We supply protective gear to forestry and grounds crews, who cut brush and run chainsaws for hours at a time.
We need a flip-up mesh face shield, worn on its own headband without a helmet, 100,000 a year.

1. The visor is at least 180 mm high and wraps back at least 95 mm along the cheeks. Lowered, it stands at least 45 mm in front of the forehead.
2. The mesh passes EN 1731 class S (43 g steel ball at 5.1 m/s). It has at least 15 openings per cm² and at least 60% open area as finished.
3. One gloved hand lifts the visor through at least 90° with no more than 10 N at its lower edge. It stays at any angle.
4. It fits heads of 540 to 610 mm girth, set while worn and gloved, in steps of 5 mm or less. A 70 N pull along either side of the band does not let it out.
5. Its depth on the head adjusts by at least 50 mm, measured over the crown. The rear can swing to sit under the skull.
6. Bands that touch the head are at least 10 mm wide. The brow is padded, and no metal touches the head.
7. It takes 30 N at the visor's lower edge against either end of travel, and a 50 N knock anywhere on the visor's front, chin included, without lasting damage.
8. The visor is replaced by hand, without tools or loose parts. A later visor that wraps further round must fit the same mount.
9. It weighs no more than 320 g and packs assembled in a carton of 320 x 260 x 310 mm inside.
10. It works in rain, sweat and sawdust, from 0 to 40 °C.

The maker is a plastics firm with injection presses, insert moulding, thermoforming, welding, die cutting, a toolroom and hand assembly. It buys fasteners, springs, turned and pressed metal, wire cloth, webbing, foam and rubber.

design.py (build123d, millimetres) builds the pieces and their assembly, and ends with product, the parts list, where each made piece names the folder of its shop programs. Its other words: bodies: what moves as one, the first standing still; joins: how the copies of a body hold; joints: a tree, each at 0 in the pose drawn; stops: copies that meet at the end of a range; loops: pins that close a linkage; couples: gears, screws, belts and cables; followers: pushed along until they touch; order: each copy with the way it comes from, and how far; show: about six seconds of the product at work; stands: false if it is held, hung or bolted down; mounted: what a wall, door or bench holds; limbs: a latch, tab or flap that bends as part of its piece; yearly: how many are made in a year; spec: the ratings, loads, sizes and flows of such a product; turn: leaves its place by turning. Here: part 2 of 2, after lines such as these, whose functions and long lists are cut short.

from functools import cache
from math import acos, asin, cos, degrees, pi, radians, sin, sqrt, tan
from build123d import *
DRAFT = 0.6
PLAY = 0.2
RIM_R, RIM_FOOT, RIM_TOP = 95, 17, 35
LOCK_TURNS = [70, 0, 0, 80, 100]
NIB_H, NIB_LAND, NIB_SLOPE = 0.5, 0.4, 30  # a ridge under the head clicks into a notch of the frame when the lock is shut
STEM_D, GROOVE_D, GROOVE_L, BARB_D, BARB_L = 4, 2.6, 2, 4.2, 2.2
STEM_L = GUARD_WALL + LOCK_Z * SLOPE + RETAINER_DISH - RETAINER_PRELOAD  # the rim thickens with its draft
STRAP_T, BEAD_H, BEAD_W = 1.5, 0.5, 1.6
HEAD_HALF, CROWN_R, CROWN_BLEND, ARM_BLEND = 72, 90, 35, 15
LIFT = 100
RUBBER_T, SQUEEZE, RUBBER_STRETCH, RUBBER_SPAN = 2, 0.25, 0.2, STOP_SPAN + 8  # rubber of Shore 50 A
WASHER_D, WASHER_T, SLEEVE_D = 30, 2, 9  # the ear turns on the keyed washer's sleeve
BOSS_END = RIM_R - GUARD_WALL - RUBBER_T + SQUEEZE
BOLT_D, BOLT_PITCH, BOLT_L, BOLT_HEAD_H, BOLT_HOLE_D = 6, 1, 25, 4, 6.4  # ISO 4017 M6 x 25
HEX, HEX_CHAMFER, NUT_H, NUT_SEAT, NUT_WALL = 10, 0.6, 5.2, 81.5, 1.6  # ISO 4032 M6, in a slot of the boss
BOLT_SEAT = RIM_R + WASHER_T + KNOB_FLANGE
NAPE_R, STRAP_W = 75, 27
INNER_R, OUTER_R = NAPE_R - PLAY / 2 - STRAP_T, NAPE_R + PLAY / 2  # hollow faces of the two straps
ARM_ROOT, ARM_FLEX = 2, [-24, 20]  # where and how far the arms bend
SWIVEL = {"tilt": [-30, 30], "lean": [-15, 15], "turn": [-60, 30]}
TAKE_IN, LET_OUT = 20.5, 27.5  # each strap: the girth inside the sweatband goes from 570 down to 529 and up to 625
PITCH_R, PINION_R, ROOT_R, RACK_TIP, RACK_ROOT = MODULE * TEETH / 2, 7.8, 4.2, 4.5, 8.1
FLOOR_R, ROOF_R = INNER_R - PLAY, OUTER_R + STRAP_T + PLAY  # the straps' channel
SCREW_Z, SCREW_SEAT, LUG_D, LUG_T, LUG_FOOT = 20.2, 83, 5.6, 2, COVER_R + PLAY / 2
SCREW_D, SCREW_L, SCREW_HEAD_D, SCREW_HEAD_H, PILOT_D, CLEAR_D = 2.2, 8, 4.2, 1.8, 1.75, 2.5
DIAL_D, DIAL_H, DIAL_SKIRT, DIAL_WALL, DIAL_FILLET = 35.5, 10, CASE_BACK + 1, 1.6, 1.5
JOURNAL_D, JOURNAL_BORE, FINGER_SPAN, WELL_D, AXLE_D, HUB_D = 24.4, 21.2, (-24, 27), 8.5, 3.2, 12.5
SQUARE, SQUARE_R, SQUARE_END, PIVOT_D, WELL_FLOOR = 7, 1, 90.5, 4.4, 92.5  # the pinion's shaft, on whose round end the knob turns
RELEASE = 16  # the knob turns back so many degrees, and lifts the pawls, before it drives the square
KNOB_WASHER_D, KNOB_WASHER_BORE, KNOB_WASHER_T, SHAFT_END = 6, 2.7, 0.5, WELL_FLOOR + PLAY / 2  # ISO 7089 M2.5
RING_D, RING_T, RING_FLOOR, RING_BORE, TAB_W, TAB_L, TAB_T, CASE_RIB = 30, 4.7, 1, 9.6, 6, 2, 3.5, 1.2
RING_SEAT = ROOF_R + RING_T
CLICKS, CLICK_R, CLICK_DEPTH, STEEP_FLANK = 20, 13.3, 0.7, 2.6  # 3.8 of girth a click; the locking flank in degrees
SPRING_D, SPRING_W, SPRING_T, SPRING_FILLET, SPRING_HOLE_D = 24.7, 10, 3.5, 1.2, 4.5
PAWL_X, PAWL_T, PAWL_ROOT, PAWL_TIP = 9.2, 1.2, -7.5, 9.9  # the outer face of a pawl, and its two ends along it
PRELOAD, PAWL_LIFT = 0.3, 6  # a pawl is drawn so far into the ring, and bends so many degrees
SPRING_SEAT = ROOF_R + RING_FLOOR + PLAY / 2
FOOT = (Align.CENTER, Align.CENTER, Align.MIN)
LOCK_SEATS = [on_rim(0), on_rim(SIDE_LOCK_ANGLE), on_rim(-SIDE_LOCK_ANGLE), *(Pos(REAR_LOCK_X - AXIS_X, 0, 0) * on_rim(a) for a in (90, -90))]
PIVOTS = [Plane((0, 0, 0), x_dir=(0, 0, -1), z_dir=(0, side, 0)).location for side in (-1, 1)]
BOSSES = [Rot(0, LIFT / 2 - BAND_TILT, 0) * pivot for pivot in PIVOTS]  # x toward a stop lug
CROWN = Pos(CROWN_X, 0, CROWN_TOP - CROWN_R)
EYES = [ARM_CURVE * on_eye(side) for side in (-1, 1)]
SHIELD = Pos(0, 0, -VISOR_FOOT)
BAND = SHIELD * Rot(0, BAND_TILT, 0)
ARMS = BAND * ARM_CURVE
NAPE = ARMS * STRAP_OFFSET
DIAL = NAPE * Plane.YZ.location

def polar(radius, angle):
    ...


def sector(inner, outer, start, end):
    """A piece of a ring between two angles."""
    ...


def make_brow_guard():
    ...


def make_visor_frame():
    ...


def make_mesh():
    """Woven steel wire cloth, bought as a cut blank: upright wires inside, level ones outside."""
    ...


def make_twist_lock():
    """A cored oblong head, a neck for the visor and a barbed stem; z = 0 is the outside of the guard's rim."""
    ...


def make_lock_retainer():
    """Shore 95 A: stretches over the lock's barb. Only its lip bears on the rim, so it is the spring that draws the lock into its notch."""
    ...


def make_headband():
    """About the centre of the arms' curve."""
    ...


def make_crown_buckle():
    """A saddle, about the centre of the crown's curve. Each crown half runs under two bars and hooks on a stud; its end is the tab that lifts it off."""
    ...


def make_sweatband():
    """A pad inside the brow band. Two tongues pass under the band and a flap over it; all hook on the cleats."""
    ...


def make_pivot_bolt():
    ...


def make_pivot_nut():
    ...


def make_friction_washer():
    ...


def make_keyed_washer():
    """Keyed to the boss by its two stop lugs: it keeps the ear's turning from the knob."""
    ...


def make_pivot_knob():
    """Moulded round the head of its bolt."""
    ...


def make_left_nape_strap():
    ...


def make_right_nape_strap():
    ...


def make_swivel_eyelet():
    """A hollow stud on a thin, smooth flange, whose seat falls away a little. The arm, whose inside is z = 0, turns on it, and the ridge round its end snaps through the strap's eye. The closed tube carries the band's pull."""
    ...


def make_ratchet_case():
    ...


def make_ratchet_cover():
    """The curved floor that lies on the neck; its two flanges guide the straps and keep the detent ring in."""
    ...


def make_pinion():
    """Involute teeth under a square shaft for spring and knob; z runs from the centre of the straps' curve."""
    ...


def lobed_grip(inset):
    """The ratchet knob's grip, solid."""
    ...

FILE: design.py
def make_ratchet_knob():
    """A hollow grip on a journal that ends in two fingers, which press the pawls out of the ring; z runs from the centre of the straps' curve."""
    top = DIAL_SKIRT + DIAL_H - DIAL_WALL / 2
    with BuildPart() as knob:
        add(lobed_grip(0))
        fillet(knob.edges().group_by(Axis.Z)[-1], DIAL_FILLET)
        add(lobed_grip(DIAL_WALL), mode=Mode.SUBTRACT)
        with BuildSketch(Plane.XY.offset(RING_SEAT)):
            Circle(JOURNAL_D / 2)
            Circle(JOURNAL_BORE / 2, mode=Mode.SUBTRACT)
            Circle(HUB_D / 2)
        extrude(amount=top - RING_SEAT, taper=-DRAFT)
        with BuildSketch(Plane.XY.offset(RING_SEAT)), PolarLocations(0, 2):
            add(sector(JOURNAL_BORE / 2, JOURNAL_D / 2, *FINGER_SPAN))
        extrude(amount=SPRING_SEAT + PLAY - RING_SEAT, taper=DRAFT)
        with BuildSketch(Plane.XY.offset(DIAL_SKIRT + DIAL_H)):
            Circle(WELL_D / 2)
        extrude(amount=WELL_FLOOR - DIAL_SKIRT - DIAL_H, taper=DRAFT, mode=Mode.SUBTRACT)
        # The socket is the square, swept through the lost motion
        for turn in (0, RELEASE / 2, RELEASE):
            with BuildSketch(Plane.XY.offset(RING_SEAT)):
                RectangleRounded(SQUARE + PLAY / 4, SQUARE + PLAY / 4, SQUARE_R, rotation=-turn)
            extrude(amount=SQUARE_END - RING_SEAT, taper=DRAFT, mode=Mode.SUBTRACT)
        with Locations((0, 0, WELL_FLOOR)):
            Hole((PIVOT_D + 1.5 * PLAY) / 2)
    return knob.part


def click_angle():
    """Where a pawl's tip lies in the ring."""
    return degrees(asin(PAWL_TIP / CLICK_R))


def make_detent_ring():
    """A cup with saw teeth: ramps for tightening, steep flanks against loosening. Its floor keeps the pinion and the knob in the case."""
    gap = [(CLICK_R, click_angle()), (CLICK_R - CLICK_DEPTH, click_angle() + STEEP_FLANK)]
    with BuildPart() as ring:
        with BuildSketch():
            Circle(RING_D / 2)
        extrude(amount=RING_T, taper=DRAFT)
        with BuildSketch():
            Rectangle(RING_D + 2 * TAB_L - 2 * PLAY, TAB_W)
        extrude(amount=TAB_T, taper=DRAFT)
        with BuildSketch(Plane.XY.offset(RING_FLOOR)):
            Polygon(*(polar(r, k * 360 / CLICKS + angle) for k in range(CLICKS) for r, angle in gap), align=None)
        extrude(amount=RING_T, taper=-DRAFT, mode=Mode.SUBTRACT)
        Hole(RING_BORE / 2)
    return ring.part


def make_detent_spring():
    """Two straight, springy pawls on a hub. Each is a strut that stands square on a steep flank, so the band's pull only seats it harder."""
    seat, crest = Vector(polar(CLICK_R, click_angle())), Vector(polar(CLICK_R - CLICK_DEPTH, click_angle() + STEEP_FLANK))
    inner, heel = PAWL_X - PAWL_T, PAWL_TIP - (PAWL_T - PRELOAD) * (seat - crest).Y / (seat - crest).X
    with BuildSketch() as hub:
        Rectangle(SPRING_W, SPRING_D)
        with PolarLocations(0, 2), Locations((0, PAWL_ROOT)):
            Rectangle(PAWL_X, SPRING_D, align=(Align.MIN, Align.MAX))
        Circle(SPRING_D / 2, mode=Mode.INTERSECT)
    with BuildPart() as spring:
        with BuildSketch() as plan:
            add(hub.sketch)
            with PolarLocations(0, 2):
                Polygon((inner, PAWL_ROOT), (PAWL_X, PAWL_ROOT), (PAWL_X, PAWL_TIP), (inner, heel), align=None)
            fillet(plan.vertices().filter_by(lambda v: abs(abs(v.Y) + PAWL_ROOT) < PLAY and abs(v.X) < inner + PLAY), SPRING_FILLET)
            RectangleRounded(SQUARE, SQUARE, SQUARE_R, mode=Mode.SUBTRACT)
            with PolarLocations((SQUARE + SPRING_D) / 4, 2, 90):
                Circle(SPRING_HOLE_D / 2, mode=Mode.SUBTRACT)
        extrude(amount=SPRING_T)
    return spring.part


def make_knob_washer():
    with BuildPart() as washer:
        Cylinder(KNOB_WASHER_D / 2, KNOB_WASHER_T, align=FOOT)
        Hole(KNOB_WASHER_BORE / 2)
    return washer.part


def make_ratchet_screw():
    with BuildPart() as screw:
        Cylinder(SCREW_HEAD_D / 2, SCREW_HEAD_H, align=FOOT)
        fillet(screw.edges().sort_by(Axis.Z)[-1], SCREW_HEAD_H / 2)
        with Locations((0, 0, -SCREW_L)):
            Cylinder(SCREW_D / 2, SCREW_L, align=FOOT)
    return screw.part


def made(folder, material, finish="black plastic", **more):
    return {"folder": folder, "material": material, "finish": finish, **more}


def point(place):
    return [round(v, 3) for v in place.position]


def way(place, sign=1):
    return [round(sign * v, 6) for v in place.z_axis.direction]


def joint(name, kind, on, moves, place, **more):
    return {"name": name, "type": kind, "on": on, "moves": moves, "at": point(place), "axis": way(place), **more}


def limb(name, copy, corners, root, sign, bend):
    return {"name": name, "of": copy, "box": [list(map(end, *corners)) for end in (min, max)], "at": point(root), "axis": way(root, sign), "range": bend}


def put(copy, place, travel, sign=1):
    return {"put": [copy], "from": way(place, sign), "travel": travel}


LOCKS = [(n, SHIELD * seat) for n, seat in enumerate(LOCK_SEATS, 1)]
SIDES = [(n, SHIELD * pivot) for n, pivot in enumerate(PIVOTS, 1)]
SWIVELS = [BAND * eye * Pos(0, 0, STRAP_T / 2) for eye in EYES]
PAWLS = [("pawl 1", 1), ("pawl 2", -1)]
KNOB_TURNS = (NUT_SEAT - BOLT_SEAT + BOLT_L) / BOLT_PITCH
DIAL_RANGE = [-round(degrees(TAKE_IN / PITCH_R)), round(degrees(LET_OUT / PITCH_R))]
LEFT_FEED, RIGHT_FEED = PITCH_R / (OUTER_R + STRAP_T / 2), PITCH_R / (INNER_R + STRAP_T / 2)

product = {
    "name": "Flip-up mesh face shield",
    "yearly": 100000,
    "pieces": {
        "Brow guard": made("brow_guard", "PP", "#ffbe0a plastic"),
        "Visor frame": made("visor_frame", "PP"),
        "Mesh": {"bought": "woven steel wire mesh, 0.2 wire, 1.0 opening, black epoxy coated, cut blank", "material": "steel", "finish": "black paint", "grams": 23},
        "Twist lock": made("twist_lock", "acetal (POM)"),
        "Lock retainer": made("lock_retainer", "TPU"),
        "Headband": made("headband", "PP", flexible=True),
        "Crown buckle": made("crown_buckle", "PP"),
        "Sweatband": made("sweatband", "foam", "#20181a foam"),
        "Pivot bolt": {"bought": f"ISO4017 M{BOLT_D}x{BOLT_L}"},
        "Pivot nut": {"bought": f"ISO4032 M{BOLT_D}"},
        "Friction washer": made("friction_washer", "rubber EPDM", "black rubber"),
        "Keyed washer": made("keyed_washer", "acetal (POM)"),
        "Pivot knob": made("pivot_knob", "PA6"),
        "Left nape strap": made("left_nape_strap", "PA6", flexible=True),
        "Right nape strap": made("right_nape_strap", "PA6", flexible=True),
        "Swivel eyelet": made("swivel_eyelet", "acetal (POM)"),
        "Ratchet case": made("ratchet_case", "PC"),
        "Ratchet cover": made("ratchet_cover", "PC"),
        "Ratchet knob": made("ratchet_knob", "PA6"),
        "Pinion": made("pinion", "acetal (POM)"),
        "Detent ring": made("detent_ring", "PC"),
        "Detent spring": made("detent_spring", "acetal (POM)", flexible=True),
        "Knob washer": {"bought": "ISO7089 M2.5"},
        "Ratchet screw": {"bought": f"TAPPING {SCREW_D}x{SCREW_L}"},
    },
    "bodies": {
        "band": ["Headband-1"],
        "visor": ["Brow guard-1", "Visor frame-1", "Mesh-1"],
        **{f"lock {n}": [f"Twist lock-{n}", f"Lock retainer-{n}"] for n, _ in LOCKS},
        **{f"knob {n}": [f"Pivot knob-{n}", f"Pivot bolt-{n}"] for n, _ in SIDES},
        "left strap": ["Left nape strap-1", "Swivel eyelet-1"],
        "right strap": ["Right nape strap-1", "Swivel eyelet-2"],
        "case": ["Ratchet case-1", "Ratchet cover-1", "Detent ring-1", "Ratchet screw-1", "Ratchet screw-2"],
        "dial": ["Pinion-1", "Detent spring-1", "Knob washer-1", "Ratchet screw-3"],
        "grip": ["Ratchet knob-1"],
    },
    "joins": [
        ["Visor frame-1", "Mesh-1", "overmould"],
        ["Crown buckle-1", "Headband-1", "snap"],
        ["Sweatband-1", "Headband-1", "snap"],  # its holes are stretched over the cleats' toes
        *[[f"Lock retainer-{n}", f"Twist lock-{n}", "snap"] for n, _ in LOCKS],
        *[[f"Pivot knob-{n}", f"Pivot bolt-{n}", "overmould"] for n, _ in SIDES],
        ["Swivel eyelet-1", "Left nape strap-1", "snap"],
        ["Swivel eyelet-2", "Right nape strap-1", "snap"],
    ],
    "limbs": [
        *[limb(name, "Headband-1", [(ARM_ROOT, 0, -NAPE_R), (NAPE_R, side * NAPE_R, NAPE_R)],
               ARMS * Pos(ARM_ROOT, side * (HEAD_HALF + STRAP_T / 2), STRAP_W), side, ARM_FLEX) for name, side in (("left arm", -1), ("right arm", 1))],
        *[limb(name, "Detent spring-1", [(side * (PAWL_X - 1.5 * PAWL_T), side * (PAWL_ROOT + SPRING_FILLET), -RING_T), (side * RING_D, side * RING_D, RING_T)],
               DIAL * Pos(side * (PAWL_X - PAWL_T / 2), side * PAWL_ROOT, SPRING_SEAT), 1, [0, PAWL_LIFT]) for name, side in PAWLS],
    ],

    "joints": [
        joint("lift", "hinge", "band", "visor", SHIELD * PIVOTS[1], range=[0, LIFT], holds_by=["Friction washer-1", "Brow guard-1"]),
        # The eyelets turn in the arms while straps and arms twist, and the head keeps the setting
        joint("swivel", "ball", "left arm", "left strap", SWIVELS[0], range=SWIVEL, holds_by="hand"),
        # The straps slide through the case's curved channel, about its centre
        joint("left feed", "hinge", "left strap", "case", NAPE, range=[turn * LEFT_FEED for turn in DIAL_RANGE]),
        joint("right feed", "hinge", "case", "right strap", NAPE, range=[turn * RIGHT_FEED for turn in DIAL_RANGE]),
        # The pawls click as the band is drawn in; it lets out only once the knob has turned back and lifted them
        joint("ratchet", "hinge", "case", "dial", DIAL, range=DIAL_RANGE, after={"release": RELEASE}, holds_by=["Detent spring-1", "Detent ring-1"]),
        joint("release", "hinge", "dial", "grip", DIAL, range=[0, RELEASE], holds_by="hand"),
        *[joint(f"knob {n}", "screw", "band", f"knob {n}", pivot, pitch=BOLT_PITCH, range=[0, 360 * KNOB_TURNS], comes_out=True) for n, pivot in SIDES],
        # A lock that holds the visor rises against its retainer as its nib leaves the notch
        *[joint(f"lock {n}", "turn-slide", "visor", f"lock {n}", seat, range={"slide": [0, NIB_H], "turn": [-180, 180]},
                holds_by=[f"Twist lock-{n}", "Visor frame-1"]) for n, seat in LOCKS[:3]],
        *[joint(f"lock {n}", "hinge", "visor", f"lock {n}", seat, holds_by=[f"Lock retainer-{n}", "Brow guard-1"]) for n, seat in LOCKS[3:]],
    ],
    "loops": [{"between": ["right strap", "right arm"], "type": "ball", "at": point(SWIVELS[1]), "axis": way(NAPE)}],
    "couples": [
        {"follows": "left feed", "drive": "ratchet", "ratio": LEFT_FEED, "between": ["Left nape strap-1", "Pinion-1"]},
        {"follows": "right feed", "drive": "ratchet", "ratio": RIGHT_FEED, "between": ["Right nape strap-1", "Pinion-1"]},
    ],
    "followers": [
        *[{"joint": name, "between": ["Detent spring-1", "Detent ring-1", "Ratchet knob-1"], "toward": -1} for name, _ in PAWLS],
        *[{"joint": f"lock {n}.slide", "between": [f"Twist lock-{n}", "Visor frame-1"], "toward": -1} for n, _ in LOCKS[:3]],
    ],
    "stops": [
        *[{"joint": "lift", "at": end, "between": ["Brow guard-1", "Keyed washer-1"]} for end in (0, LIFT)],
        *[{"joint": "ratchet", "at": end, "between": ["Pinion-1", "Left nape strap-1"]} for end in DIAL_RANGE],
        *[{"joint": "release", "at": end, "between": ["Ratchet knob-1", "Pinion-1"]} for end in (0, RELEASE)],
    ],
    "order": [
        {"put": ["Headband-1"]},
        *[put(f"Pivot nut-{n}", BAND, 25) for n, _ in SIDES],
        put("Crown buckle-1", BAND, 30, -1),  # the crown halves are threaded under its bars
        put("Sweatband-1", BAND, 40),  # it is folded round the band, tongues first
        {"group": "nape", "steps": [
            {"put": ["Ratchet case-1"]},
            {"group": "pawls", "steps": [{"put": ["Detent ring-1"]}, put("Detent spring-1", DIAL, 10), put("Pinion-1", DIAL, 25, -1)]},
            put("@pawls", DIAL, 60, -1),
            *[put(copy, DIAL, 25) for copy in ("Ratchet knob-1", "Knob washer-1", "Ratchet screw-3")],
            *[put(f"{piece}-1", DIAL, 60, -1) for piece in ("Left nape strap", "Right nape strap", "Ratchet cover")],
            *[put(f"Ratchet screw-{n}", DIAL, 25) for n in (1, 2)]]},
        put("@nape", DIAL, 60),
        *[put(f"Swivel eyelet-{n}", swivel, 15, -1) for n, swivel in enumerate(SWIVELS, 1)],
        *[put(f"Friction washer-{n}", pivot, 15) for n, pivot in SIDES],
        {"group": "shield", "steps": [
            {"put": ["Mesh-1"]},
            put("Visor frame-1", LOCK_SEATS[0], 120),  # it is moulded round the mesh
            put("Brow guard-1", SHIELD, 60),
            *[put(f"{piece}-{n}", seat, 15, sign) for n, seat in LOCKS for piece, sign in (("Twist lock", 1), ("Lock retainer", -1))]]},
        put("@shield", LOCK_SEATS[0], 150),
        *[step for n, pivot in SIDES for step in (
            put(f"Keyed washer-{n}", pivot, 20),
            {"group": f"side knob {n}", "steps": [{"put": [f"Pivot bolt-{n}"]}, put(f"Pivot knob-{n}", pivot, 20)]},  # it is moulded round the bolt
            put(f"@side knob {n}", pivot, 35))],
    ],
    "show": [
        {"move": {"release": RELEASE}, "seconds": 0.2},
        {"move": {"ratchet": 180}, "seconds": 1},
        {"move": {"release": 0}, "seconds": 0.2},
        {"move": {"ratchet": -108}, "seconds": 1.4},
        {"move": {"lift": LIFT}, "seconds": 1.8},
        {"move": {"lift": 0}, "seconds": 1.6},
    ],
    # The band is worn at 10 N and drawn to 20 N; a hand pushes the visor against its stops with 30 N; visor and guard take a knock of 50 N
    "spec": {
        "size": [287, 228, 272],
        "grams": 280,
        "work": [{"drive": "ratchet", "by": "hand", "out": "right feed", "travel": round(degrees((TAKE_IN + LET_OUT) / NAPE_R)), "newtons": 20 * NAPE_R}],
        "loads": [{"joint": "lift", "newtons": 30}, {"joint": "ratchet", "newton_metres": 1},
                  *[{"on": copy, "newtons": 50, "way": [1, 0, 0]} for copy in ("Visor frame-1", "Brow guard-1")]],
    },
    "stands": False,
    "mounted": ["Headband-1"],  # worn on the head
}

if __name__ == "__main__":
    lock, retainer, eyelet, screw = make_twist_lock(), make_lock_retainer(), make_swivel_eyelet(), make_ratchet_screw()
    bolt, nut, rubber, washer, knob = make_pivot_bolt(), make_pivot_nut(), make_friction_washer(), make_keyed_washer(), make_pivot_knob()
    assembly = Compound(children=[
        ARMS * make_headband(),  # Headband-1
        BAND * CROWN * make_crown_buckle(),  # Crown buckle-1
        BAND * make_sweatband(),  # Sweatband-1
        SHIELD * make_brow_guard(),  # Brow guard-1
        SHIELD * make_visor_frame(),  # Visor frame-1
        SHIELD * make_mesh(),  # Mesh-1
        *[SHIELD * seat * Rot(0, 0, turn) * lock for seat, turn in zip(LOCK_SEATS, LOCK_TURNS)],  # Twist lock
        *[SHIELD * seat * Pos(0, 0, -STEM_L - GROOVE_L) * retainer for seat in LOCK_SEATS],  # Lock retainer
        *[SHIELD * pivot * Pos(0, 0, BOLT_SEAT) * bolt for pivot in PIVOTS],  # Pivot bolt
        *[BAND * pivot * Pos(0, 0, NUT_SEAT - NUT_H) * nut for pivot in PIVOTS],  # Pivot nut
        *[BAND * boss * Pos(0, 0, BOSS_END - SQUEEZE / 2) * rubber for boss in BOSSES],  # Friction washer
        *[BAND * boss * Pos(0, 0, RIM_R) * washer for boss in BOSSES],  # Keyed washer
        *[SHIELD * pivot * Pos(0, 0, RIM_R + WASHER_T) * knob for pivot in PIVOTS],  # Pivot knob
        NAPE * make_left_nape_strap(),  # Left nape strap-1
        NAPE * make_right_nape_strap(),  # Right nape strap-1
        *[BAND * eye * eyelet for eye in EYES],  # Swivel eyelet
        NAPE * make_ratchet_case(),  # Ratchet case-1
        NAPE * make_ratchet_cover(),  # Ratchet cover-1
        DIAL * make_ratchet_knob(),  # Ratchet knob-1
        DIAL * make_pinion(),  # Pinion-1
        DIAL * Pos(0, 0, ROOF_R) * make_detent_ring(),  # Detent ring-1
        DIAL * Pos(0, 0, SPRING_SEAT) * make_detent_spring(),  # Detent spring-1
        DIAL * Pos(0, 0, SHAFT_END) * make_knob_washer(),  # Knob washer-1
        *[DIAL * Pos(0, y, z) * screw for y, z in ((SCREW_Z, SCREW_SEAT), (-SCREW_Z, SCREW_SEAT), (0, SHAFT_END + KNOB_WASHER_T))],  # Ratchet screw
    ])
